Subject: Guided air slide for our assembly machines

Hello,

We build small assembly machines. At many stations a tool has to push or stop workpieces along a short straight line without turning. We need a guided pneumatic slide cylinder for this, with 100 mm stroke, 5,000 a year.

At 6 bar it must push 130 N along the stroke and reach 0.8 m/s in mid-stroke. Other stations put 77 N across the stroke, acting 50 mm ahead of the tool face. With the slide fully out, that point may drop 0.5 mm at most, and play may let the tool turn no more than 0.5° either way. Each end must absorb 0.2 J on every stroke, with nothing to set on the unit; our valves have exhaust throttles. The air is filtered, at 2 to 10 bar. The machines run two shifts in dry halls, and nobody will grease the slide.

Retracted, it has to fit a space 200 mm long, 95 mm wide and 40 mm high, with everything that sticks out except our air fittings. It may weigh 1.8 kg.

It must fit what we have:
- Base: six screws, three along the stroke at 40 mm, in two rows 30 mm apart and centred on the thrust line. M5 from above or M6 from below, with 9 mm centring sleeves below.
- One long side: six M5 with 7 mm sleeves, 40 mm apart in rows 27 mm apart.
- The other long side: two M5 air fittings.
- Top: two type 8 T-slot proximity switches for the end positions.
- Tool face: four M5 on 30 x 20 mm with 9 mm sleeves, and nothing proud of the face.

You are a machine shop with hand assembly. One fitter with hand tools and a small press should be able to build it, and we would like no more than two dedicated dies or moulds.

Regards,
Machine design, assembly systems

The designer's answer:

## What the loads ask for

The worst case for the guide is full extension, with 77 N acting 50 mm ahead of the tool face. The worst case along the stroke is the stop: the slide arrives with up to 10 bar still pushing. The piston should carry only thrust, and something else the side load and the twist.

## Three bores side by side

| Layout | At the brief's limits | Result |
|---|---|---|
| One piston between two guide rods, all level | 83 mm wide, 36 mm high | chosen |
| Guide rods above and below the piston | 20 mm bore and two 20 mm bushes: over 60 mm high | exceeds 40 mm |
| Two 16 mm pistons whose 8 mm rods also guide | rods bend about 2 mm under 77 N | exceeds 0.5 mm |

The height adds up to 7 mm of floor, 20 mm of bore, 3 mm of wall and 6 mm of switch slot.

## A bore that fits between the mounting screws

A 16 mm bore gives 201 mm² x 0.6 N/mm² = 121 N, too little. A 20 mm bore gives 188 N. A 25 mm bore reaches 12.5 mm from the axis, but the mounting holes, on rows 30 mm apart, start at 12.45 mm. So it is 20 mm.

The same holes set the guide rods' place. They pass between piston bore and guide bores, which puts the rods 58 mm apart, with 2.2 mm left beside the guide passages.

## Keeping the tool level at full reach

Each 14 mm guide rod runs in two bronze bushes, at 0 to 20 mm and 51 to 65 mm from the front face. The 171 mm rod still reaches 2 mm past the inner bush when fully out. A bush further back would steady it more, but each millimetre adds a millimetre of rod behind the housing when retracted.

- Bending at the load: 77 x 164² x 229 / (3 x 200,000 x 3,730) = 0.21 mm.
- Play of 0.04 mm over 65 mm adds 0.12 mm there, so 0.33 mm in all. Rods of 12 mm would give 0.51 mm by the same sum.
- Twist: play moves each rod 0.083 mm at the yoke; 0.083 / 29 = 0.16° either way.
- Inner bushes: 77 x 174 / 48 / 2 = 140 N each, or 0.7 N/mm². At 0.8 m/s that is 0.6 N/mm²·m/s, against about 1.8 for oil-filled bronze.

Ball bushings would remove most of the play, but they want wipers and grease.

## Stopping 0.2 J with nothing to set

Needle-throttled air cushions need setting, so each piston face carries a polyurethane washer. With a modulus of about 40 N/mm², its 83 mm² face, 2.7 mm thick, gives 40 x 83 / 2.7 = 1,230 N/mm. With 0.2 J and 314 N of push it yields 0.88 mm; it stands 1.3 mm over its metal hub.

The slide alone is about 0.72 kg, or 0.23 J at 0.8 m/s. The throttles must therefore bring arrival down to 0.74 m/s bare and about 0.21 m/s with the full side load as mass. I size the thrust parts for a 1,150 N blow.

## A short piston

Two halves clamp on the rod. The magnet lies under the guide ring, so the two share their length. With cushions the piston is 14.6 mm long. The housing follows: 17.1 mm to the front cap's inner face, 14.6 mm of piston, 100.3 mm of travel, 6.5 mm of rear cap and 2.5 mm for circlip and lip, 141 mm.

## Air past the guide bore

The ports are in a long side, with a guide bore in the way. A 3 mm level drilling passes over it and meets a 4 mm upright one, closed by a pressed ball. This breaks into a 21 mm cap seat, inside the cap's O-ring and beyond the piston seal's travel. The wall over the front bush is only 1 mm, but the drilling is narrow: 1 x 3² / (2 x 1²) = 4.5 N/mm² at 10 bar, where 6063-T6 yields at about 170. The bush's press fit loads this wall too and isn't in the sum; I have to work it out before release.

## Three rods on one plate

Three rods fixed rigidly to one plate would bind. The piston rod centres the yoke through a pilot. The guide rods float 0.2 mm each way in their seats until the bushes have lined them up; then one M6 screw locks each.

The piston rod's front thread is a separate rod end, so seal and bush slide on over a plain cone.

## Pieces and how they are made

| Piece | Material | Process and what it asks |
|---|---|---|
| Housing | aluminium 6063-T6 | extruded with its slots, machined, honed, anodised; constant section |
| Yoke | steel C45 | milled from flat bar, zinc plated; all rod seats cut in one set-up |
| Guide rod | stainless 420 | turned, flats milled, hardened, centreless ground; one plain diameter |
| Piston rod | stainless 303 | turned, centreless ground |
| Rod end | steel 11SMnPb30 | turned from hexagon bar, zinc plated |
| Front and rear caps | aluminium 6061-T6 | turned from bar, anodised |
| Piston halves | aluminium 6061-T6 | turned in two chuckings each, tumbled |
| Cushion | TPU | injection moulded; opens straight |

At 5,000 a year the housings use 705 m of profile, which justifies a die. The cushion takes the only mould.

Bought: bushes, seals, O-rings, guide ring, magnet, circlips, balls, screws and nuts; for vertical stations also the check valve, which isn't in the model yet.

## Hoses and cables

Both hoses and both switch cables leave the fixed housing, so none of them moves.

## Assembly and service

1. Press in the balls, the inner bushes (18 mm outside, so they pass the 20 mm front seats), then the front bushes.
2. Fit the rear cap and its circlip.
3. Slide the complete front cap onto the bare rod and screw in the rod end. Stack the piston and tighten its nut.
4. Push piston and cap in from the front and fit the circlip.
5. Fit the yoke and its lock nut. Slide the guide rods in from the rear, push the slide home and tighten their screws last.

For new seals the same steps run backwards; a spanner breaks the locking compound.

## Check against the brief

| Target | Verdict |
|---|---|
| 100 mm stroke | met, 100.3 mm |
| 130 N push at 6 bar | met, 188 N before friction |
| 0.8 m/s | to be tested; needs about 105 l/min of free air through an M5 fitting |
| 77 N, 0.5 mm drop | met when new by calculation, 0.33 mm; wear to be tested |
| 0.5° of turn | met when new, 0.16°; wear to be tested |
| 0.2 J at each end | met by calculation, 0.88 of 1.3 mm; cushion life to be tested |
| 2 to 10 bar | thinnest housing wall not shown to hold 10 bar until the bush's press fit is added; missed at 2 bar with the full side load, whose 64 N of friction at full reach exceeds the 47 N of pull; without side load, smooth running at 2 bar to be tested |
| Two shifts, no greasing | to be tested |
| 200 x 95 x 40 mm retracted | met, 181 x 83 x 36 mm; missed in width at a vertical station, where the check valve sticks out |
| 1.8 kg | met by estimate, 1.55 kg; to be weighed |
| Screws, sleeves, fittings, flush tool face | met, drawn to your pitches and sizes; lock nut 0.5 mm and screw heads 0.3 mm below the face |
| Switches | slots fit; switching to be tested |
| One fitter, two dedicated tools | met: one die, one mould |
| 5,000 a year | processes suit it; not costed |

One point must change before I release the slide for the stations it concerns:

- At 2 bar the full side load stalls the slide. Those stations need at least 6 bar, whose 141 N of pull leaves 46 N for the seals even at a bush friction of 0.15; if you can't give them that, the guide needs sealed ball bushings greased for life, whose room and wear have to be worked out.

The model doesn't have this change yet: its guide still runs in plain bronze bushes.

Other weak spots:

- Full side load and full push don't go together at 6 bar. At full reach the bushes then carry 635 N in all, and at a friction of 0.1 that takes 64 N, more than the 58 N to spare.
- The return stroke gives 141 N, so a 130 N load leaves 11 N for friction.
- The guide bushes have no wipers, so the hall must stay free of grit. You name only dry halls; please confirm this too.
- The yoke closes to 1.7 mm from the housing, and the rods come 26 mm out behind. The machine must guard both.
- There is no brake: a vertical load falls when the air is vented. I release the slide for a vertical station only with two additions. A pilot-operated check valve with a hand bleed, packed with the slide, goes in the port that holds the load up, in place of the air fitting. It sticks out by more than the 12 mm that your space leaves in width, so the station must have room beside the slide. That miss stays open until you confirm that it has. As seals leak, the machine's frame must also have a pin to prop the yoke before anyone reaches under it.

design.py (build123d, millimetres) builds the pieces and their assembly, and ends with product, the parts list, where each made piece names the folder of its shop programs. Its other words: bodies: what moves as one, the first standing still; joins: how the copies of a body hold; joints: a tree, each at 0 in the pose drawn; flexible: thin and springy; stops: copies that meet at the end of a range; order: each copy with the way it comes from, and how far; show: about six seconds of the product at work; stands: false if it is held, hung or bolted down; mounted: what a wall, door or bench holds; carries: the load of its use; yearly: how many are made in a year; spec: the ratings, loads, sizes and flows of such a product; drives: what moves each axis; tools: tool points with their payload.

FILE: design.py
"""Guided pneumatic cylinder: 20 bore, 100 stroke, plain bearings. It stands extended."""
from math import cos, pi, sqrt, tan, radians

from build123d import *


# Axis
BORE = 20
STROKE = 100
TRAVEL = STROKE + 0.3  # stop to stop, so that the stroke is never short
AXIS_Z = 17
GUIDE_PITCH = 58
GUIDE_D = 14
ROD_D = 10
YOKE_GAP = 2  # yoke to housing after the nominal stroke
PLAY = 0.04  # running and slip fits, off the shaft
PRESS = 0.04  # bushes over their seats
CLOSE_IN = 0.03  # a bush's bore comes so much larger, and closes to size when it is pressed in
ANODISE_ROOM, ZINC_ROOM = 0.01, 0.02  # the coats close a hole by so much at most, so the sleeves' seats are cut larger by it
LEAD_IN, SMALL_LEAD_IN = 0.4, 0.2
EDGE = 0.3

# Metric threads: diameter, pitch, tapping drill
M5 = (5, 0.8, 4.2)
M6 = (6, 1, 5)
M10_FINE = (10, 1.25, 8.8)
TAP_ROOM = 2.5  # drilled beyond a blind thread

# Housing: the extruded section
LENGTH, WIDTH, HEIGHT = 141, 83, 36
CORNER_R = 0.8
SLOT_PITCH = 8.2  # two T-slots for type 8 proximity switches
SLOT_MOUTH, SLOT_LIP, SLOT_LIP_R = 5.4, 1, 0.4
SLOT_WIDTH, SLOT_FLARE = 6.5, 2
SLOT_DEPTH, SLOT_R = 6, 1.2
GUIDE_CORE = 16  # guide bores behind the bushes

# Housing: mounting faces
MOUNT_FIRST, MOUNT_PITCH, MOUNT_COUNT, MOUNT_ROWS = 26, 40, 3, 30
MOUNT_CBORE = 9  # for ISO 4762 M5 screws
MOUNT_CBORE_DEPTH = 5.7
MOUNT_HOLE = 5.1  # core of the M6 thread, which an M5 screw passes
MOUNT_THREAD = 12  # M6 from the underside
SLEEVE_D, SLEEVE_DEPTH = 9, 2.1  # H7 seats for 9 mm centring sleeves
SIDE_ROWS, SIDE_THREAD = 27, 8  # M5 holes in the far side
SIDE_SLEEVE_D, SIDE_SLEEVE_DEPTH = 7, 1.6  # H7 seats for 7 mm centring sleeves
MOUNT_SEAT_D, SIDE_SEAT_D = SLEEVE_D + ANODISE_ROOM, SIDE_SLEEVE_D + ANODISE_ROOM
MOUNT_XS = [MOUNT_FIRST + k * MOUNT_PITCH for k in range(MOUNT_COUNT)]
MOUNT_YS = (-MOUNT_ROWS / 2, MOUNT_ROWS / 2)
SIDE_ZS = ((HEIGHT - SIDE_ROWS) / 2, (HEIGHT + SIDE_ROWS) / 2)
GUIDE_YS = (-GUIDE_PITCH / 2, GUIDE_PITCH / 2)

# Housing: air ways
PORT_XS = (14.5, 131.5)  # for ISO 16030 M5 fittings: the front one pulls back, the rear one pushes out
PORT_Z = 29.5
PORT_THREAD = 5.5
CROSS_D = 3  # level drilling from the port, over the guide bore
RISER_Y = -12
RISER_D, RISER_DEPTH = 4, 22.5  # upright drilling that breaks into the cap's seat
BALL_D = 4.5
BALL_SEAT_D, BALL_SEAT_DEPTH = 4.47, 3.4
BALL_Z = HEIGHT - BALL_SEAT_DEPTH + sqrt(BALL_D**2 - RISER_D**2) / 2

# Ends of the piston bore: a mouth for a circlip DIN 472 22 x 1, and a narrower seat, so that the cap's O-ring passes the groove untouched
MOUTH_D = 22
CLIP_D, CLIP_T, CLIP_GROOVE_W = 23, 1, 1.1
CLIP_BACK, CLIP_WAIST, CLIP_LUG, CLIP_EYE, CLIP_GAP = 2.5, 1.4, 4.2, 2, 4
FRONT_CLIP_DEPTH = 6
REAR_CLIP_DEPTH = 1.5
CAP_HEAD = 1  # a cap's length in the mouth
CAP_END_PLAY = 0.3  # lets the circlip spring in; the air holds each cap against its circlip
SEAT_D, SEAT_PAST_PORT = 21, 1  # its inner end is the air gallery round the cap's spigot
CONE_ANGLE = 20  # ISO 3601-2 lead-in, from mouth to seat and from seat to bore
SEAT_CONE_L = (MOUTH_D - SEAT_D) / 2 / tan(radians(CONE_ANGLE))
BORE_CONE_L = (SEAT_D - BORE) / 2 / tan(radians(CONE_ANGLE))
# Each end, from its own face: circlip, end of the mouth, end of the seat
FRONT_END = (FRONT_CLIP_DEPTH, FRONT_CLIP_DEPTH + CLIP_T + CAP_HEAD + CAP_END_PLAY, PORT_XS[0] + SEAT_PAST_PORT)
REAR_END = (REAR_CLIP_DEPTH, REAR_CLIP_DEPTH + CLIP_T + CAP_HEAD + CAP_END_PLAY, LENGTH - PORT_XS[1] + SEAT_PAST_PORT)

# Bushes: bore, outside, length
FRONT_BUSH = (GUIDE_D, 20, 20)
INNER_BUSH = (GUIDE_D, 18, 14)  # ISO 2795, thin wall: it passes the front bush's seat without scoring it
ROD_BUSH = (ROD_D, 12, 5)  # ISO 3547
INNER_BUSH_X = 51
PASSAGE_D = 18.5  # between the two bushes of a guide rod
BUSH_CHAMFER, BUSH_MOUTH = 0.15, 0.3  # the outside's chamfer and the bore's, as parts of the wall

# Piston: two halves, each from the joint face outward; the front one carries the guide ring, the rear one the seal
STUB_D = M6[0]
PISTON_D = 19.5  # the lands stay clear of the bore
PISTON_ORING = (6, 1)  # bore, cord
ORING_VEE = 1  # the halves' chamfers make its groove
GUIDE_RING = (17, BORE, 2.5)  # bore, outside, width
RING_PLAY = 0.1  # the guide ring's, in the bore and between its flanks
RING_GAP, RING_SCARF = 1, 45  # its slanted cut
MAGNET = (10, 15, 2)  # bore, outside, width: it lies under the guide ring
MAGNET_HUB_D, MAGNET_POCKET_D = MAGNET[0] - 0.1, MAGNET[1] + 0.2
MAGNET_HUB_L = MAGNET[2] + RING_PLAY  # the nut clamps the halves through this hub, not through magnet or guide ring
FRONT_LAND, MIDDLE_LAND, REAR_LAND = 1.4, 1.2, 1.5
PISTON_GROOVE_D, PISTON_GROOVE_W = 14, 2.5  # for a double-acting piston seal 20 x 14 x 2.24
NECK_D, NECK_W = 13, 0.8  # takes the cushion's inner rim
LIP_D, LIP_W = 14.4, 0.6  # its face lands on the cap if the cushion is overloaded
RING_SEAT_Z = GUIDE_RING[2] - MAGNET[2]
PISTON_GROOVE_Z = MAGNET_HUB_L + MIDDLE_LAND
FRONT_FACE_Z = RING_SEAT_Z + FRONT_LAND
REAR_FACE_Z = PISTON_GROOVE_Z + PISTON_GROOVE_W + REAR_LAND
FRONT_HALF_L = FRONT_FACE_Z + NECK_W + LIP_W
REAR_HALF_L = REAR_FACE_Z + NECK_W + LIP_W

# Cushions, 93 Shore A, about 1200 N/mm: each stands 1.3 over its hub, and gives 0.9 when the bare slide arrives at full speed and 10 bar
CUSHION_D, CUSHION_T = 18.4, 2.7
CUSHION_RECESS_D, CUSHION_RIM = 14.8, 0.7
VENT_W, VENT_DEPTH, VENT_COUNT = 2, 0.6, 3  # let air across a seated cushion

# Moving seals, drawn free
SEAL_SPREAD = 0.2  # each bead or lip is pressed in by this
PISTON_SEAL_W, SEAL_BEAD, SEAL_BAND = 2.24, 1.5, 1.2
ROD_SEAL_W, SEAL_LIP, SEAL_HEEL, WIPER_L = 2.8, 0.6, 1.2, 1.2

# Caps
FRONT_CAP_PLAY = 0.06  # centres the rod bush, with room for the anodising
REAR_CAP_PLAY = 0.15  # only plugs the bore
CAP_ORING = (18, 1.5)  # bore, cord
CAP_GROOVE_D, CAP_GROOVE_W, CAP_GROOVE_Z = 18.6, 2, 2.7
CAP_FLANGE = 5.5  # a cap's length in mouth and seat
SPIGOT_D = 19
RIM_BORE, RIM_T = 12, 0.9  # keeps the rod seal in
ROD_GROOVE_D, ROD_GROOVE_W = 14, 3.15  # for a rod seal 10 x 14 x 2.8
WEB_BORE, WEB_T = 10.6, 0.8  # between rod seal and bush
BUSH_SUNK = 0.25  # keeps the rod bush clear of the piston's hub
NUT_ROOM_D, NUT_ROOM_DEPTH = 12.5, 4.3  # in the rear cap: the rod's stub stays 0.5 off its floor when the hub lands
CAP_ORING_Z = CAP_GROOVE_Z + CAP_GROOVE_W / 2
ROD_BUSH_Z = RIM_T + ROD_GROOVE_W + WEB_T
FRONT_CAP_X = FRONT_CLIP_DEPTH + CLIP_T
REAR_CAP_X = LENGTH - REAR_CLIP_DEPTH - CLIP_T
FRONT_CAP_L = ROD_BUSH_Z + ROD_BUSH[2] + BUSH_SUNK
PISTON_X = FRONT_CAP_X + FRONT_CAP_L + CUSHION_T + FRONT_FACE_Z
REAR_CAP_L = REAR_CAP_X - (PISTON_X + REAR_FACE_Z + CUSHION_T + TRAVEL)

# Yoke
YOKE_W, YOKE_H, YOKE_T = 81, 34, 12
YOKE_FLOOR = 1  # its lower edge over the housing's underside
YOKE_CORNER, YOKE_EDGE = 1, 0.4
YOKE_MID = YOKE_FLOOR + YOKE_H / 2 - AXIS_Z
TOOL_PITCH = (30, 20)  # M5, with seats for centring sleeves
TOOL_SEAT_D = SLEEVE_D + ZINC_ROOM
TOOL_COUNTERSINK = 7
RECESS_D, RECESS_DEPTH, RECESS_CHAMFER = 25, 5.5, 0.5
SCREW_CBORE = 11
SCREW_CBORE_DEPTH, SCREW_HOLE = 6.3, 6.6
GUIDE_FLATS, GUIDE_FLATS_L = 12, 2.5  # key each guide rod into the yoke
COLLAR_FLATS, COLLAR_L = 13, 5  # the rod end's hexagon: the yoke's shoulder, and its key against the lock nut's torque
PILOT_D, PILOT_L = 10.5, 2.4  # centres the yoke on the rod end
COLLAR_CORNERS = COLLAR_FLATS / cos(radians(30))
KEY_FLOAT = 0.2  # each way in a seat, so that the bushes line the guide rods up before their screws are tightened
KEY_SEAT_DEPTH, KEY_SEAT_R = 2, 3.5
GUIDE_SEAT = (GUIDE_D + 2 * KEY_FLOAT, GUIDE_FLATS + 2 * KEY_FLOAT, KEY_SEAT_R)  # width, height, corner radius
COLLAR_SEAT = (COLLAR_FLATS + 2 * KEY_FLOAT, round(COLLAR_CORNERS + 2 * KEY_FLOAT, 1), KEY_SEAT_R)
YOKE_X = -(STROKE + YOKE_GAP)
KEY_SEAT_X = YOKE_X - KEY_SEAT_DEPTH

# Screws and nuts
SCREW_HEAD_D, SCREW_HEAD_H, SCREW_KEY, SCREW_SOCKET = 10, 6, 5, 3.3  # ISO 4762 M6
SCREW_L = 12  # tightened to 8 N m
LOCK_NUT = (M10_FINE[0], 17, 5)  # DIN 439: thread, across flats, height; tightened to 10 N m
NUT_COUNTERSINK, HEX_CHAMFER = 0.5, 30
LOCK_NUT_TURN = -9
PISTON_NUT = (M6[0], 10, 3)  # ISO 4035, tightened to 3 N m
LOCK_NUT_X = YOKE_X - YOKE_T + RECESS_DEPTH

# Rods
GUIDE_L = 171
GUIDE_THREAD = 10  # M6
GUIDE_CHAMFER = 0.5
ROD_CONE_D, ROD_CONE_ANGLE = 9, 15  # leads the rod into its bush and seal
ROD_CONE_L = (ROD_D - PLAY - ROD_CONE_D) / 2 / tan(radians(ROD_CONE_ANGLE))
ROD_THREAD = 11  # M6, for the rod end
RUN_OUT_D, RUN_OUT_L = 6.2, 2  # clears the run-out of the rod end's thread
ROD_X = KEY_SEAT_X + COLLAR_L
ROD_L = PISTON_X - FRONT_HALF_L - ROD_X
STUB_PAST_NUT, STUB_THREAD, STUB_CHAMFER = 0.8, 6, 0.6
STUB_L = FRONT_HALF_L + REAR_HALF_L + PISTON_NUT[2] + STUB_PAST_NUT

# Rod end: screwed into the piston rod once the seal is on, so that no thread or flat passes the lips
END_IN_NUT = 4.6
END_CHAMFER = 0.8
END_RELIEF_D, END_RELIEF_W = 8.2, 2  # for the threading tool
END_SHANK = 9.5  # M6
END_L = KEY_SEAT_X - LOCK_NUT_X + END_IN_NUT

UP = (Align.CENTER, Align.CENTER, Align.MIN)
DOWN = (Align.CENTER, Align.CENTER, Align.MAX)


def along(x, y=0, way=1):
    """A place on a line parallel to the rods: its z points to the rear (way 1) or the front (way -1), its y up."""
    return Plane((x, y, AXIS_Z), x_dir=(0, way, 0), z_dir=(way, 0, 0)).location


def rims(part, d, *heights):
    """The round edges of that diameter at those heights."""
    rounds = part.edges().filter_by(GeomType.CIRCLE)
    return [e for e in rounds if abs(2 * e.radius - d) < 1e-3 and any(abs(e.arc_center.Z - z) < 1e-3 for z in heights)]


def ring(inner, outer, z, width):
    """The section of a ring or groove about Z, to be revolved."""
    with BuildSketch(Plane.XZ) as section:
        with Locations((inner / 2, z)):
            Rectangle((outer - inner) / 2, width, align=Align.MIN)
    return section.sketch


def chamfered_hole(d, depth, lead_in=LEAD_IN):
    Hole(d / 2, depth)
    Cone(d / 2, d / 2 + lead_in, lead_in, align=DOWN, mode=Mode.SUBTRACT)


def hexagon(across, height):
    """A length of hexagon on z = 0, its corners chamfered from both faces."""
    reach = across * 0.6
    drop = (reach - across / 2) * tan(radians(HEX_CHAMFER))
    with BuildPart() as block:
        with BuildSketch():
            RegularPolygon(across / 2, 6, major_radius=False)
        extrude(amount=height)
        with BuildSketch(Plane.XZ):
            Polygon((0, 0), (across / 2, 0), (reach, drop), (reach, height - drop), (across / 2, height), (0, height), align=None)
        revolve(axis=Axis.Z, mode=Mode.INTERSECT)
    return block.part


def section_corners():
    """The housing's outline round both sensor slots: y, z and the radius of each corner."""
    flank = [(SLOT_MOUTH / 2, 0, SLOT_LIP_R), (SLOT_MOUTH / 2, SLOT_LIP, SLOT_LIP_R), (SLOT_WIDTH / 2, SLOT_FLARE, SLOT_R), (SLOT_WIDTH / 2, SLOT_DEPTH, SLOT_R)]
    slot = flank + [(-y, down, r) for y, down, r in reversed(flank)]
    slots = [(side * SLOT_PITCH / 2 + y, HEIGHT - down, r) for side in (1, -1) for y, down, r in slot]
    return [(-WIDTH / 2, 0, CORNER_R), (WIDTH / 2, 0, CORNER_R), (WIDTH / 2, HEIGHT, CORNER_R), *slots, (-WIDTH / 2, HEIGHT, CORNER_R)]


def housing_section():
    with BuildSketch() as section:
        Polygon(*[(y, z) for y, z, r in section_corners()], align=None)
        for y, z, r in section_corners():
            fillet(section.vertices().sort_by_distance((y, z, 0))[0], r)
        with Locations((0, AXIS_Z)):
            Circle(BORE / 2, mode=Mode.SUBTRACT)
        with Locations(*[(y, AXIS_Z) for y in GUIDE_YS]):
            Circle(GUIDE_CORE / 2, mode=Mode.SUBTRACT)
    return section.sketch


def make_housing():
    with BuildPart() as housing:
        extrude(Plane.YZ * housing_section(), amount=LENGTH, dir=(1, 0, 0))
        # Both ends of the piston bore: mouth, circlip groove, cap seat, and a lead-in cone at each step
        for face, (clip, mouth, seat) in ((along(0, way=-1), FRONT_END), (along(LENGTH), REAR_END)):
            with Locations(face):
                chamfered_hole(MOUTH_D, mouth)
                Hole(SEAT_D / 2, seat)
                with Locations((0, 0, -clip)):
                    Cylinder(CLIP_D / 2, CLIP_GROOVE_W, align=DOWN, mode=Mode.SUBTRACT)
                with Locations((0, 0, -mouth)):
                    Cone(SEAT_D / 2, MOUTH_D / 2, SEAT_CONE_L, align=DOWN, mode=Mode.SUBTRACT)
                with Locations((0, 0, -seat)):
                    Cone(BORE / 2, SEAT_D / 2, BORE_CONE_L, align=DOWN, mode=Mode.SUBTRACT)
        # Stepped seats of the guide bushes
        with Locations(*[along(0, y, -1) for y in GUIDE_YS]):
            chamfered_hole(FRONT_BUSH[1], FRONT_BUSH[2], EDGE)
            Hole(PASSAGE_D / 2, INNER_BUSH_X - (PASSAGE_D - INNER_BUSH[1]) / 2)
            Hole(INNER_BUSH[1] / 2, INNER_BUSH_X + INNER_BUSH[2])
            with Locations((0, 0, -INNER_BUSH_X)):
                Cone(INNER_BUSH[1] / 2, PASSAGE_D / 2, (PASSAGE_D - INNER_BUSH[1]) / 2, align=UP, mode=Mode.SUBTRACT)
        with Locations(*[along(LENGTH, y) for y in GUIDE_YS]):
            chamfered_hole(GUIDE_CORE, 2 * LEAD_IN)
        # Mounting holes: counterbored from the top, tapped from the underside
        with Locations(*[(x, y, HEIGHT) for x in MOUNT_XS for y in MOUNT_YS]):
            chamfered_hole(MOUNT_CBORE, MOUNT_CBORE_DEPTH, SMALL_LEAD_IN)
            Hole(MOUNT_HOLE / 2, HEIGHT)
        with Locations(*[Location((x, y, 0), (180, 0, 0)) for x in MOUNT_XS for y in MOUNT_YS]):
            chamfered_hole(MOUNT_SEAT_D, SLEEVE_DEPTH, SMALL_LEAD_IN)
            Hole(M6[0] / 2, SLEEVE_DEPTH + MOUNT_THREAD)
        # Side mounting holes
        with Locations(*[Location((x, WIDTH / 2, z), (-90, 0, 0)) for x in MOUNT_XS for z in SIDE_ZS]):
            chamfered_hole(SIDE_SEAT_D, SIDE_SLEEVE_DEPTH, SMALL_LEAD_IN)
            Hole(M5[0] / 2, SIDE_SLEEVE_DEPTH + SIDE_THREAD)
            Hole(M5[2] / 2, SIDE_SLEEVE_DEPTH + SIDE_THREAD + TAP_ROOM)
        # Ports with their level drillings, and the upright drillings under the balls
        with Locations(*[Location((x, -WIDTH / 2, PORT_Z), (90, 0, 0)) for x in PORT_XS]):
            chamfered_hole(M5[0], PORT_THREAD, SMALL_LEAD_IN)
            Hole(M5[2] / 2, PORT_THREAD + TAP_ROOM)
            Hole(CROSS_D / 2, WIDTH / 2 + RISER_Y)
        with Locations(*[(x, RISER_Y, HEIGHT) for x in PORT_XS]):
            chamfered_hole(BALL_SEAT_D, BALL_SEAT_DEPTH, EDGE)
            Hole(RISER_D / 2, RISER_DEPTH)
    return housing.part


def make_yoke():
    """The back lies on z = 0, the piston rod on the Z axis."""
    with BuildPart() as yoke:
        with BuildSketch() as plate:
            with Locations((0, YOKE_MID)):
                Rectangle(YOKE_W, YOKE_H)
            chamfer(plate.vertices(), YOKE_CORNER)
        extrude(amount=YOKE_T)
        chamfer(yoke.edges().filter_by(Plane.XY), YOKE_EDGE)
        # Tool face: nut recess, sunk guide rod screws, tool holes
        with Locations((0, 0, YOKE_T)):
            chamfered_hole(RECESS_D, RECESS_DEPTH, RECESS_CHAMFER)
            with GridLocations(GUIDE_PITCH, 0, 2, 1):
                chamfered_hole(SCREW_CBORE, SCREW_CBORE_DEPTH, SMALL_LEAD_IN)
                Hole(SCREW_HOLE / 2, YOKE_T)
            with GridLocations(*TOOL_PITCH, 2, 2):
                chamfered_hole(TOOL_SEAT_D, SLEEVE_DEPTH, SMALL_LEAD_IN)
                with Locations((0, 0, -SLEEVE_DEPTH)):
                    chamfered_hole(M5[0], SLEEVE_DEPTH, (TOOL_COUNTERSINK - M5[0]) / 2)
        # Back: the rod end's pilot hole, the threads' mouths and the three rods' seats
        with Locations(Rotation(180, 0, 0)):
            with Locations((0, 0, -KEY_SEAT_DEPTH)):
                chamfered_hole(PILOT_D, YOKE_T, EDGE)
            with GridLocations(*TOOL_PITCH, 2, 2):
                chamfered_hole(M5[0], YOKE_T, SMALL_LEAD_IN)
        with BuildSketch():
            RectangleRounded(*COLLAR_SEAT)
            with GridLocations(GUIDE_PITCH, 0, 2, 1):
                RectangleRounded(*GUIDE_SEAT)
        extrude(amount=KEY_SEAT_DEPTH, mode=Mode.SUBTRACT)
        mouths = yoke.faces().sort_by(Axis.Z)[0].inner_wires()
        chamfer([edge for mouth in mouths if mouth.edges().filter_by(GeomType.LINE) for edge in mouth.edges()], EDGE)
    return yoke.part


def make_guide_rod():
    with BuildPart() as rod:
        Cylinder((GUIDE_D - PLAY) / 2, GUIDE_L, align=UP)
        chamfer(rod.edges().filter_by(GeomType.CIRCLE), GUIDE_CHAMFER)
        with GridLocations(0, GUIDE_FLATS + GUIDE_D, 1, 2):
            Box(GUIDE_D, GUIDE_D, GUIDE_FLATS_L, align=UP, mode=Mode.SUBTRACT)
        with Locations(Rotation(180, 0, 0)):
            chamfered_hole(M6[0], GUIDE_THREAD, EDGE)
            Hole(M6[2] / 2, GUIDE_THREAD + TAP_ROOM)
    return rod.part


def make_piston_rod():
    """Tapped M6 for the rod end at z = 0; M6 for the piston nut on the stub."""
    with BuildPart() as rod:
        Cone(ROD_CONE_D / 2, (ROD_D - PLAY) / 2, ROD_CONE_L, align=UP)
        with Locations((0, 0, ROD_L)):
            Cylinder((ROD_D - PLAY) / 2, ROD_L - ROD_CONE_L, align=DOWN)
        with Locations((0, 0, ROD_L + STUB_L)):
            Cylinder((STUB_D - PLAY) / 2, STUB_L, align=DOWN)
            Cylinder(M6[0] / 2, STUB_THREAD, align=DOWN)
        chamfer(rims(rod.part, M6[0], ROD_L + STUB_L), STUB_CHAMFER)
        with Locations(Rotation(180, 0, 0)):
            chamfered_hole(RUN_OUT_D, RUN_OUT_L, SMALL_LEAD_IN)
            Hole(M6[0] / 2, ROD_THREAD)
            Hole(M6[2] / 2, ROD_THREAD + TAP_ROOM)
    return rod.part


def make_rod_end():
    """The yoke's shoulder lies on z = 0, with the pilot and M10 x 1.25 below it and the M6 shank above."""
    with BuildPart() as end:
        add(hexagon(COLLAR_FLATS, COLLAR_L))
        Cylinder(M6[0] / 2, COLLAR_L + END_SHANK, align=UP)
        Cylinder((PILOT_D - PLAY) / 2, PILOT_L, align=DOWN)
        Cylinder(M10_FINE[0] / 2, END_L, align=DOWN)
        revolve(ring(END_RELIEF_D, PILOT_D, -PILOT_L - END_RELIEF_W, END_RELIEF_W), Axis.Z, mode=Mode.SUBTRACT)
        chamfer(rims(end.part, PILOT_D - PLAY, -PILOT_L), EDGE)
        chamfer(rims(end.part, M10_FINE[0], -END_L), END_CHAMFER)
        chamfer(rims(end.part, M6[0], COLLAR_L + END_SHANK), STUB_CHAMFER)
    return end.part


def bush(bore, outside, length):
    """As it is sold, before pressing in."""
    inner, outer, wall = bore + CLOSE_IN, outside + PRESS, (outside - bore) / 2
    with BuildPart() as part:
        revolve(ring(inner, outer, 0, length), Axis.Z)
        chamfer(rims(part.part, outer, 0, length), BUSH_CHAMFER * wall)
        chamfer(rims(part.part, inner, 0, length), BUSH_MOUTH * wall)
    return part.part


def make_front_guide_bush():
    return bush(*FRONT_BUSH)


def make_inner_guide_bush():
    return bush(*INNER_BUSH)


def make_rod_bush():
    return bush(*ROD_BUSH)


def cap_blank(play, length):
    """The face that bears on the circlip lies on z = 0; the spigot's end stops the piston."""
    head, flange = MOUTH_D - play, SEAT_D - play
    with BuildPart() as cap:
        Cylinder(head / 2, CAP_HEAD, align=UP)
        with Locations((0, 0, CAP_HEAD)):
            Cone(head / 2, flange / 2, SEAT_CONE_L, align=UP)
        with Locations((0, 0, CAP_FLANGE)):
            Cylinder(flange / 2, CAP_FLANGE - CAP_HEAD - SEAT_CONE_L, align=DOWN)
        Cylinder(SPIGOT_D / 2, length, align=UP)
        chamfer(rims(cap.part, head, 0) + rims(cap.part, flange, CAP_FLANGE), SMALL_LEAD_IN)
        chamfer(rims(cap.part, SPIGOT_D, length), EDGE)
        revolve(ring(CAP_GROOVE_D, MOUTH_D, CAP_GROOVE_Z, CAP_GROOVE_W), Axis.Z, mode=Mode.SUBTRACT)
    return cap.part


def make_front_cap():
    with BuildPart() as cap:
        add(cap_blank(FRONT_CAP_PLAY, FRONT_CAP_L))
        Cylinder(RIM_BORE / 2, RIM_T, align=UP, mode=Mode.SUBTRACT)
        with Locations((0, 0, RIM_T)):
            Cylinder(ROD_GROOVE_D / 2, ROD_GROOVE_W, align=UP, mode=Mode.SUBTRACT)
        with Locations((0, 0, FRONT_CAP_L)):
            chamfered_hole(ROD_BUSH[1], FRONT_CAP_L - ROD_BUSH_Z, EDGE)
            Hole(WEB_BORE / 2, FRONT_CAP_L)
    return cap.part


def make_rear_cap():
    with BuildPart() as cap:
        add(cap_blank(REAR_CAP_PLAY, REAR_CAP_L))
        with Locations((0, 0, REAR_CAP_L)):
            Hole(NUT_ROOM_D / 2, NUT_ROOM_DEPTH)
    return cap.part


def piston_blank(start, face):
    """The body from z = start to the cushion's face, and the cushion's hub; the joint face lies on z = 0."""
    top = face + NECK_W + LIP_W
    with BuildPart() as blank:
        Cylinder(MAGNET_HUB_D / 2, top, align=UP)
        with Locations((0, 0, start)):
            Cylinder(PISTON_D / 2, face - start, align=UP)
        with Locations((0, 0, face)):
            Cylinder(NECK_D / 2, NECK_W, align=UP)
        with Locations((0, 0, top)):
            Cylinder(LIP_D / 2, LIP_W, align=DOWN)
            chamfered_hole(STUB_D, top)
        chamfer(rims(blank.part, PISTON_D, face), EDGE)
        chamfer(rims(blank.part, LIP_D, top), SMALL_LEAD_IN)
        chamfer(rims(blank.part, STUB_D, 0), ORING_VEE)
    return blank.part


def make_front_half_piston():
    """A cup round the magnet, with the guide ring's seat on its rim."""
    with BuildPart() as half:
        add(piston_blank(0, FRONT_FACE_Z))
        revolve(ring(MAGNET_POCKET_D, GUIDE_RING[0], -MAGNET[2], MAGNET[2]), Axis.Z)
        revolve(ring(GUIDE_RING[0], BORE, -MAGNET[2], GUIDE_RING[2]), Axis.Z, mode=Mode.SUBTRACT)
    return half.part


def make_rear_half_piston():
    with BuildPart() as half:
        add(piston_blank(MAGNET_HUB_L, REAR_FACE_Z))
        revolve(ring(PISTON_GROOVE_D, BORE, PISTON_GROOVE_Z, PISTON_GROOVE_W), Axis.Z, mode=Mode.SUBTRACT)
    return half.part


def make_guide_ring():
    """As it sits, the scarf cut toward +y."""
    with BuildPart() as guide:
        revolve(ring(GUIDE_RING[0], GUIDE_RING[1] - RING_PLAY, 0, GUIDE_RING[2]), Axis.Z)
        with Locations(Location((0, BORE / 2, GUIDE_RING[2] / 2), (0, RING_SCARF, 0))):
            Box(RING_GAP, BORE / 2, BORE / 2, mode=Mode.SUBTRACT)
    return guide.part


def make_cushion():
    with BuildPart() as cushion:
        Cylinder(CUSHION_D / 2, CUSHION_T, align=UP)
        with Locations((0, 0, CUSHION_T)):
            CounterBoreHole(NECK_D / 2, CUSHION_RECESS_D / 2, CUSHION_T - CUSHION_RIM)
            with PolarLocations(CUSHION_D / 2, VENT_COUNT):
                Box(CUSHION_D / 2, VENT_W, VENT_DEPTH, align=DOWN, mode=Mode.SUBTRACT)
    return cushion.part


def make_piston_seal():
    """One bead seals on the groove's root, the other on the bore; the middle plane lies on z = 0."""
    with BuildPart() as seal:
        with BuildSketch(Plane.XZ):
            with Locations(((BORE + PISTON_GROOVE_D) / 4, 0)):
                SlotOverall((BORE - PISTON_GROOVE_D) / 2 + 2 * SEAL_SPREAD, SEAL_BEAD)
                Rectangle(SEAL_BAND, PISTON_SEAL_W)
        revolve(axis=Axis.Z)
    return seal.part


def make_rod_seal():
    """The heel lies on z = 0, with the pressure lips above it and the wiper below."""
    a, b = ROD_D / 2, ROD_GROOVE_D / 2
    root, back, inner_tip, outer_tip, wiper_tip = a + SEAL_SPREAD, b - SEAL_SPREAD, a - SEAL_SPREAD, b + SEAL_SPREAD, a - SEAL_SPREAD / 2
    with BuildPart() as seal:
        with BuildSketch(Plane.XZ):
            Polygon((root, 0), (back, 0), (back, SEAL_HEEL / 2), (outer_tip, ROD_SEAL_W), (outer_tip - SEAL_LIP, ROD_SEAL_W), (back - SEAL_LIP, SEAL_HEEL),
                    (root + SEAL_LIP, SEAL_HEEL), (inner_tip + SEAL_LIP, ROD_SEAL_W), (inner_tip, ROD_SEAL_W), (root, SEAL_HEEL / 2), align=None)
            Polygon((root, 0), (wiper_tip, -WIPER_L), (wiper_tip + SEAL_LIP / 2, -WIPER_L), (root + SEAL_LIP, 0), align=None)
        revolve(axis=Axis.Z)
    return seal.part


def make_o_ring(bore, cord):
    with BuildPart() as o_ring:
        Torus((bore + cord) / 2, cord / 2)
    return o_ring.part


def make_magnet():
    with BuildPart() as magnet:
        revolve(ring(MAGNET[0], MAGNET[1], 0, MAGNET[2]), Axis.Z)
        chamfer(magnet.edges().filter_by(GeomType.CIRCLE), SMALL_LEAD_IN)
    return magnet.part


def make_circlip():
    """As it sits in its groove, the gap toward +y."""
    eye = (CLIP_D - CLIP_LUG) / 2
    eye_x = (CLIP_GAP + CLIP_LUG) / 2
    eye_y = sqrt(eye**2 - eye_x**2)
    with BuildPart() as clip:
        with BuildSketch():
            Circle(CLIP_D / 2)
            with Locations((0, (CLIP_BACK - CLIP_WAIST) / 2)):
                Circle((CLIP_D - CLIP_BACK - CLIP_WAIST) / 2, mode=Mode.SUBTRACT)
            with Locations((0, CLIP_D / 2)):
                Rectangle(2 * eye_x, CLIP_D / 2, mode=Mode.SUBTRACT)
            with Locations((-eye_x, eye_y), (eye_x, eye_y)):
                Circle(CLIP_LUG / 2)
                Circle(CLIP_EYE / 2, mode=Mode.SUBTRACT)
            Circle(CLIP_D / 2, mode=Mode.INTERSECT)
        extrude(amount=CLIP_T)
    return clip.part


def make_ball():
    with BuildPart() as ball:
        Sphere(BALL_D / 2)
    return ball.part


def make_screw():
    with BuildPart() as screw:
        Cylinder(SCREW_HEAD_D / 2, SCREW_HEAD_H, align=UP)
        Cylinder(M6[0] / 2, SCREW_L, align=DOWN)
        chamfer(rims(screw.part, SCREW_HEAD_D, SCREW_HEAD_H) + rims(screw.part, M6[0], -SCREW_L), M6[0] / 10)
        with BuildSketch(Plane.XY.offset(SCREW_HEAD_H)):
            RegularPolygon(SCREW_KEY / 2, 6, major_radius=False)
        extrude(amount=-SCREW_SOCKET, mode=Mode.SUBTRACT)
    return screw.part


def make_nut(thread, across, height, countersink=0):
    with BuildPart() as nut:
        add(hexagon(across, height))
        Hole(thread / 2)
        if countersink:
            chamfer(rims(nut.part, thread, 0, height), countersink)
    return nut.part


if __name__ == "__main__":
    guide_rod, screw, ball = make_guide_rod(), make_screw(), make_ball()
    front_bush, inner_bush = make_front_guide_bush(), make_inner_guide_bush()
    cushion, cap_o_ring, circlip = make_cushion(), make_o_ring(*CAP_ORING), make_circlip()
    assembly = Compound(children=[
        Location((0, 0, 0)) * make_housing(),  # Housing-1
        *[Location((x, RISER_Y, BALL_Z)) * ball for x in PORT_XS],  # Sealing ball
        *[along(0, y) * front_bush for y in GUIDE_YS],  # Front guide bush
        *[along(INNER_BUSH_X, y) * inner_bush for y in GUIDE_YS],  # Inner guide bush
        along(FRONT_CAP_X) * make_front_cap(),  # Front cap-1
        along(FRONT_CAP_X + ROD_BUSH_Z) * make_rod_bush(),  # Rod bush-1
        along(FRONT_CAP_X + RIM_T) * make_rod_seal(),  # Rod seal-1
        along(REAR_CAP_X, way=-1) * make_rear_cap(),  # Rear cap-1
        *[along(x) * cap_o_ring for x in (FRONT_CAP_X + CAP_ORING_Z, REAR_CAP_X - CAP_ORING_Z)],  # Cap O-ring
        *[along(x) * circlip for x in (FRONT_CLIP_DEPTH, REAR_CAP_X)],  # Circlip
        along(ROD_X) * make_piston_rod(),  # Piston rod-1
        along(KEY_SEAT_X) * Rotation(0, 0, 90) * make_rod_end(),  # Rod end-1
        along(PISTON_X, way=-1) * make_front_half_piston(),  # Front half piston-1
        along(PISTON_X) * make_rear_half_piston(),  # Rear half piston-1
        along(PISTON_X - RING_SEAT_Z) * make_guide_ring(),  # Guide ring-1
        along(PISTON_X + PISTON_GROOVE_Z + PISTON_GROOVE_W / 2) * make_piston_seal(),  # Piston seal-1
        *[along(PISTON_X + way * face, way=way) * cushion for way, face in ((-1, FRONT_FACE_Z), (1, REAR_FACE_Z))],  # Cushion
        along(PISTON_X + MAGNET_HUB_L, way=-1) * make_magnet(),  # Ring magnet-1
        along(PISTON_X) * make_o_ring(*PISTON_ORING),  # Piston O-ring-1
        along(PISTON_X + REAR_HALF_L) * make_nut(*PISTON_NUT),  # Piston nut-1
        along(YOKE_X, way=-1) * make_yoke(),  # Yoke-1
        *[along(KEY_SEAT_X, y) * guide_rod for y in GUIDE_YS],  # Guide rod
        *[along(YOKE_X - YOKE_T + SCREW_CBORE_DEPTH, y, -1) * screw for y in GUIDE_YS],  # Guide rod screw
        along(LOCK_NUT_X, way=-1) * Rotation(0, 0, LOCK_NUT_TURN) * make_nut(*LOCK_NUT, NUT_COUNTERSINK),  # Lock nut-1
    ])


def thread(size, male, start, end):
    return {"male": male, "d": size[0], "pitch": size[1], "from": [0, 0, start], "to": [0, 0, end]}


def force(bar, rod=0):
    return round(bar / 10 * pi * (BORE**2 - rod**2) / 4)


def both(name):
    return [f"{name}-1", f"{name}-2"]


FRONT, REAR, TOP = [-1, 0, 0], [1, 0, 0], [0, 0, 1]
WORKING_BAR, MOST_BAR = 6, 10
SIDE_LOAD, LOAD_AHEAD = 77, 50  # newtons across the rods, so far ahead of the tool face
PUSHED_LOAD = 130  # newtons along the rods, at the working pressure
END_BLOW = 1150  # newtons, when a cushion stops the bare slide from full speed at the highest pressure
TOOL_FACE = [YOKE_X - YOKE_T, 0, AXIS_Z]

product = {
    "name": "Guided pneumatic cylinder, 20 mm bore, 100 mm stroke",
    "yearly": 5000,
    "pieces": {
        # The bore is honed before anodising; only the guide ring and the seal touch its film
        "Housing": {"folder": "housing", "material": "aluminium 6063-T6", "finish": "anodised aluminium"},
        "Yoke": {"folder": "yoke", "material": "steel C45", "finish": "zinc steel"},
        "Guide rod": {"folder": "guide_rod", "material": "stainless steel 420", "finish": "polished stainless steel"},
        "Piston rod": {"folder": "piston_rod", "material": "stainless steel 303", "finish": "polished stainless steel",
                       "threads": [thread(M6, False, RUN_OUT_L, ROD_THREAD), thread(M6, True, ROD_L + STUB_L - STUB_THREAD, ROD_L + STUB_L)]},
        "Rod end": {"folder": "rod_end", "material": "free-cutting steel 11SMnPb30", "finish": "zinc steel",
                    "threads": [thread(M10_FINE, True, -END_L, -PILOT_L - END_RELIEF_W), thread(M6, True, COLLAR_L + RUN_OUT_L, COLLAR_L + END_SHANK)]},
        "Front cap": {"folder": "front_cap", "material": "aluminium 6061-T6", "finish": "anodised aluminium"},
        "Rear cap": {"folder": "rear_cap", "material": "aluminium 6061-T6", "finish": "anodised aluminium"},
        "Front half piston": {"folder": "front_half_piston", "material": "aluminium 6061-T6", "finish": "aluminium"},
        "Rear half piston": {"folder": "rear_half_piston", "material": "aluminium 6061-T6", "finish": "aluminium"},
        "Cushion": {"folder": "cushion", "material": "TPU", "finish": "#d8c27a plastic"},
        "Front guide bush": {"bought": "plain bush ISO 2795 14x20x20, sintered bronze, sized and oil-filled", "material": "sintered bronze", "finish": "bronze", "grams": 21},
        "Inner guide bush": {"bought": "plain bush ISO 2795 14x18x14, sintered bronze, sized and oil-filled", "material": "sintered bronze", "finish": "bronze", "grams": 9.5},
        "Rod bush": {"bought": "wrapped bush ISO 3547 10x12x5, bronze lined with PTFE", "material": "phosphor bronze", "finish": "bronze", "grams": 1.4},
        "Guide ring": {"bought": "piston guide ring 20 x 17 x 2.5, carbon-filled PTFE, scarf cut", "material": "PTFE", "finish": "dark grey plastic", "grams": 0.4},
        "Piston seal": {"bought": "double-acting pneumatic piston seal 20 x 14 x 2.24, NBR", "material": "rubber NBR", "finish": "black rubber", "grams": 0.4},
        "Rod seal": {"bought": "pneumatic rod seal with wiper 10 x 14 x 2.8, polyurethane", "material": "TPU", "finish": "black plastic", "grams": 0.2},
        "Cap O-ring": {"bought": "ORING 18x1.5", "material": "rubber NBR"},
        "Piston O-ring": {"bought": "ORING 6x1", "material": "rubber NBR"},
        "Ring magnet": {"bought": "ring magnet 15 x 10 x 2, NdFeB N35H, nickel plated, magnetised axially", "material": "NdFeB", "finish": "nickel", "grams": 1.5},
        "Circlip": {"bought": "internal circlip DIN 472 22x1", "material": "spring steel", "finish": "blackened steel", "grams": 1.1, "flexible": True},
        "Sealing ball": {"bought": "BALL 4.5"},
        "Guide rod screw": {"bought": "ISO4762 M6x12", "finish": "zinc steel"},
        "Piston nut": {"bought": "ISO4035 M6"},
        "Lock nut": {"bought": "thin hexagon nut DIN 439 M10x1.25", "material": "steel", "finish": "zinc steel", "grams": 7, "threads": [thread(M10_FINE, False, NUT_COUNTERSINK, LOCK_NUT[2] - NUT_COUNTERSINK)]},
    },
    "bodies": {
        "housing": ["Housing-1"],
        "slide": ["Yoke-1", "Lock nut-1", "Rod end-1", "Piston rod-1", "Front half piston-1", "Rear half piston-1", "Piston nut-1", "Guide ring-1", "Piston seal-1",
                  "Ring magnet-1", "Piston O-ring-1", *both("Guide rod"), *both("Guide rod screw"), *both("Cushion")],
    },
    "joins": [
        *[[copy, "Housing-1", "press"] for copy in both("Sealing ball") + both("Front guide bush") + both("Inner guide bush")],
        ["Rod bush-1", "Front cap-1", "press"],
        # A circlip is squeezed with pliers and springs out into its groove
        *[[copy, "Housing-1", "snap"] for copy in both("Circlip")],
        ["Cushion-1", "Front half piston-1", "snap"],
        ["Cushion-2", "Rear half piston-1", "snap"],
        ["Ring magnet-1", "Rear half piston-1", "glue"],
        # These are screwed; the glue is a locking compound against the end blows, which a spanner breaks
        *[[copy, "Piston rod-1", "glue"] for copy in ("Piston nut-1", "Rod end-1")],
        ["Lock nut-1", "Rod end-1", "glue"],
        *[[bolt, rod, "glue"] for bolt, rod in zip(both("Guide rod screw"), both("Guide rod"))],
    ],
    "joints": [{"name": "stroke", "type": "slide", "on": "housing", "moves": "slide", "at": [0, 0, AXIS_Z], "axis": REAR, "range": [0, TRAVEL]}],
    "stops": [{"joint": "stroke", "at": 0, "between": ["Cushion-1", "Front cap-1"]},
              {"joint": "stroke", "at": TRAVEL, "between": ["Cushion-2", "Rear cap-1"]}],
    # Supply: filtered air, 2 to 10 bar, from the host machine's 5/2 valve; there are no electrics.
    # The valve, its exhaust throttles, the dump valve and the guard at the yoke's gap belong to that machine.
    # The rear port pushes the yoke out with 188 N at 6 bar and 314 N at 10; the front port pulls it back with 141 and 236 N.
    # The drive names the push for both ways, and it holds only at the two ends of the stroke
    # The speed is its highest, in mid-stroke. The cushions are rated for 0.2 J at each end, so the throttles set the speed of arrival by the mass added:
    # 740 mm/s with none, 380 with 2 kg, 210 with the full payload. A faster arrival needs a shock absorber on the host machine.
    "drives": [{"joint": "stroke", "by": ["Housing-1", "Rear half piston-1"], "rated": force(WORKING_BAR), "peak": force(MOST_BAR), "speed": 800, "brake": False}],
    # The payload is what the guide carries across the rods; along them the piston moves more
    "tools": [{"on": "Yoke-1", "at": TOOL_FACE, "payload_kg": round(SIDE_LOAD / 9.81, 1)}],
    "order": [
        {"put": ["Housing-1"]},
        {"put": both("Sealing ball"), "from": TOP, "travel": 10},
        {"put": both("Inner guide bush"), "from": FRONT, "travel": 70},
        {"put": both("Front guide bush"), "from": FRONT, "travel": 25},
        {"group": "rear cap", "steps": [
            {"put": ["Rear cap-1"]},
            {"put": ["Cap O-ring-2"], "from": FRONT, "travel": 10}]},
        {"put": ["@rear cap"], "from": REAR, "travel": 15},
        {"put": ["Circlip-2"], "from": REAR, "travel": 10},
        {"group": "front cap", "steps": [
            {"put": ["Front cap-1"]},
            {"put": ["Rod bush-1"], "from": REAR, "travel": 10},
            {"put": ["Rod seal-1"], "from": FRONT, "travel": 10},
            {"put": ["Cap O-ring-1"], "from": REAR, "travel": 10}]},
        {"group": "front half", "steps": [
            {"put": ["Front half piston-1"]},
            {"put": ["Cushion-1"], "from": FRONT, "travel": 10},
            {"put": ["Guide ring-1"], "from": REAR, "travel": 10}]},
        {"group": "rear half", "steps": [
            {"put": ["Rear half piston-1"]},
            {"put": ["Piston seal-1"], "from": REAR, "travel": 10},
            {"put": ["Ring magnet-1"], "from": FRONT, "travel": 10}]},
        {"group": "piston", "steps": [
            {"put": ["Piston rod-1"]},
            # Bush and seal go on over the bare rod's cone
            {"put": ["@front cap"], "from": FRONT, "travel": 125},
            {"put": ["Rod end-1"], "from": FRONT, "travel": 15},
            {"put": ["@front half"], "from": REAR, "travel": 25},
            {"put": ["Piston O-ring-1"], "from": REAR, "travel": 20},
            {"put": ["@rear half"], "from": REAR, "travel": 20},
            # The nut is tightened against the rod end's hexagon, which tightens both M6 threads
            {"put": ["Piston nut-1"], "from": REAR, "travel": 10},
            {"put": ["Cushion-2"], "from": REAR, "travel": 10}]},
        # Bore, seals and rod are greased; piston and front cap go in as one
        {"put": ["@piston"], "from": FRONT, "travel": 40},
        {"put": ["Circlip-1"], "from": FRONT, "travel": 125},
        {"put": ["Yoke-1"], "from": FRONT, "travel": 15},
        {"put": ["Lock nut-1"], "from": FRONT, "travel": 10},
        {"put": both("Guide rod"), "from": REAR, "travel": 250},
        # These screws are tightened last, with the slide pushed home, so that the bushes line the rods up
        {"put": both("Guide rod screw"), "from": FRONT, "travel": 25},
    ],
    "show": [
        {"move": {"stroke": TRAVEL}, "seconds": 1.2},
        {"move": {"stroke": TRAVEL}, "seconds": 0.4},
        {"move": {"stroke": 0}, "seconds": 1.2},
        {"move": {"stroke": 0}, "seconds": 0.6},
        {"move": {"stroke": TRAVEL}, "seconds": 0.8},
        {"move": {"stroke": TRAVEL}, "seconds": 0.4},
        {"move": {"stroke": 0}, "seconds": 0.8},
    ],
    "stands": False,
    "mounted": ["Housing-1"],
    "carries": [{"on": ["Yoke-1"], "newtons": SIDE_LOAD}],
    "spec": {
        "size": [LENGTH - TOOL_FACE[0], WIDTH, HEIGHT],
        "grams": 1550,
        "mates": [["Housing-1", "M5"], ["Housing-1", "M6"], ["Yoke-1", "M5"]],
        "loads": [{"on": "Yoke-1", "newtons": force(MOST_BAR), "way": REAR, "at": TOOL_FACE},
                  {"on": "Yoke-1", "newtons": END_BLOW, "way": FRONT, "at": TOOL_FACE},
                  {"on": "Yoke-1", "newtons": SIDE_LOAD, "way": [0, 0, -1], "at": [TOOL_FACE[0] - LOAD_AHEAD, 0, AXIS_Z]},
                  {"in": "Housing-1", "bar": MOST_BAR}],
        # Each port to its own side of the piston
        "flows": [{"of": "air", "bar": MOST_BAR, "in": [x, 1 - WIDTH / 2, PORT_Z], "out": [chamber, 0, AXIS_Z - (CUSHION_D + BORE) / 4], "bore": 2}
                  for x, chamber in zip(PORT_XS, (PISTON_X - FRONT_FACE_Z - CUSHION_T / 2, LENGTH / 2))],
        # Rated by the weaker way, the pull
        "work": [{"drive": "stroke", "by": "fluid", "out": "stroke", "travel": STROKE, "newtons": PUSHED_LOAD, "rated": force(WORKING_BAR, ROD_D)}],
    },
}
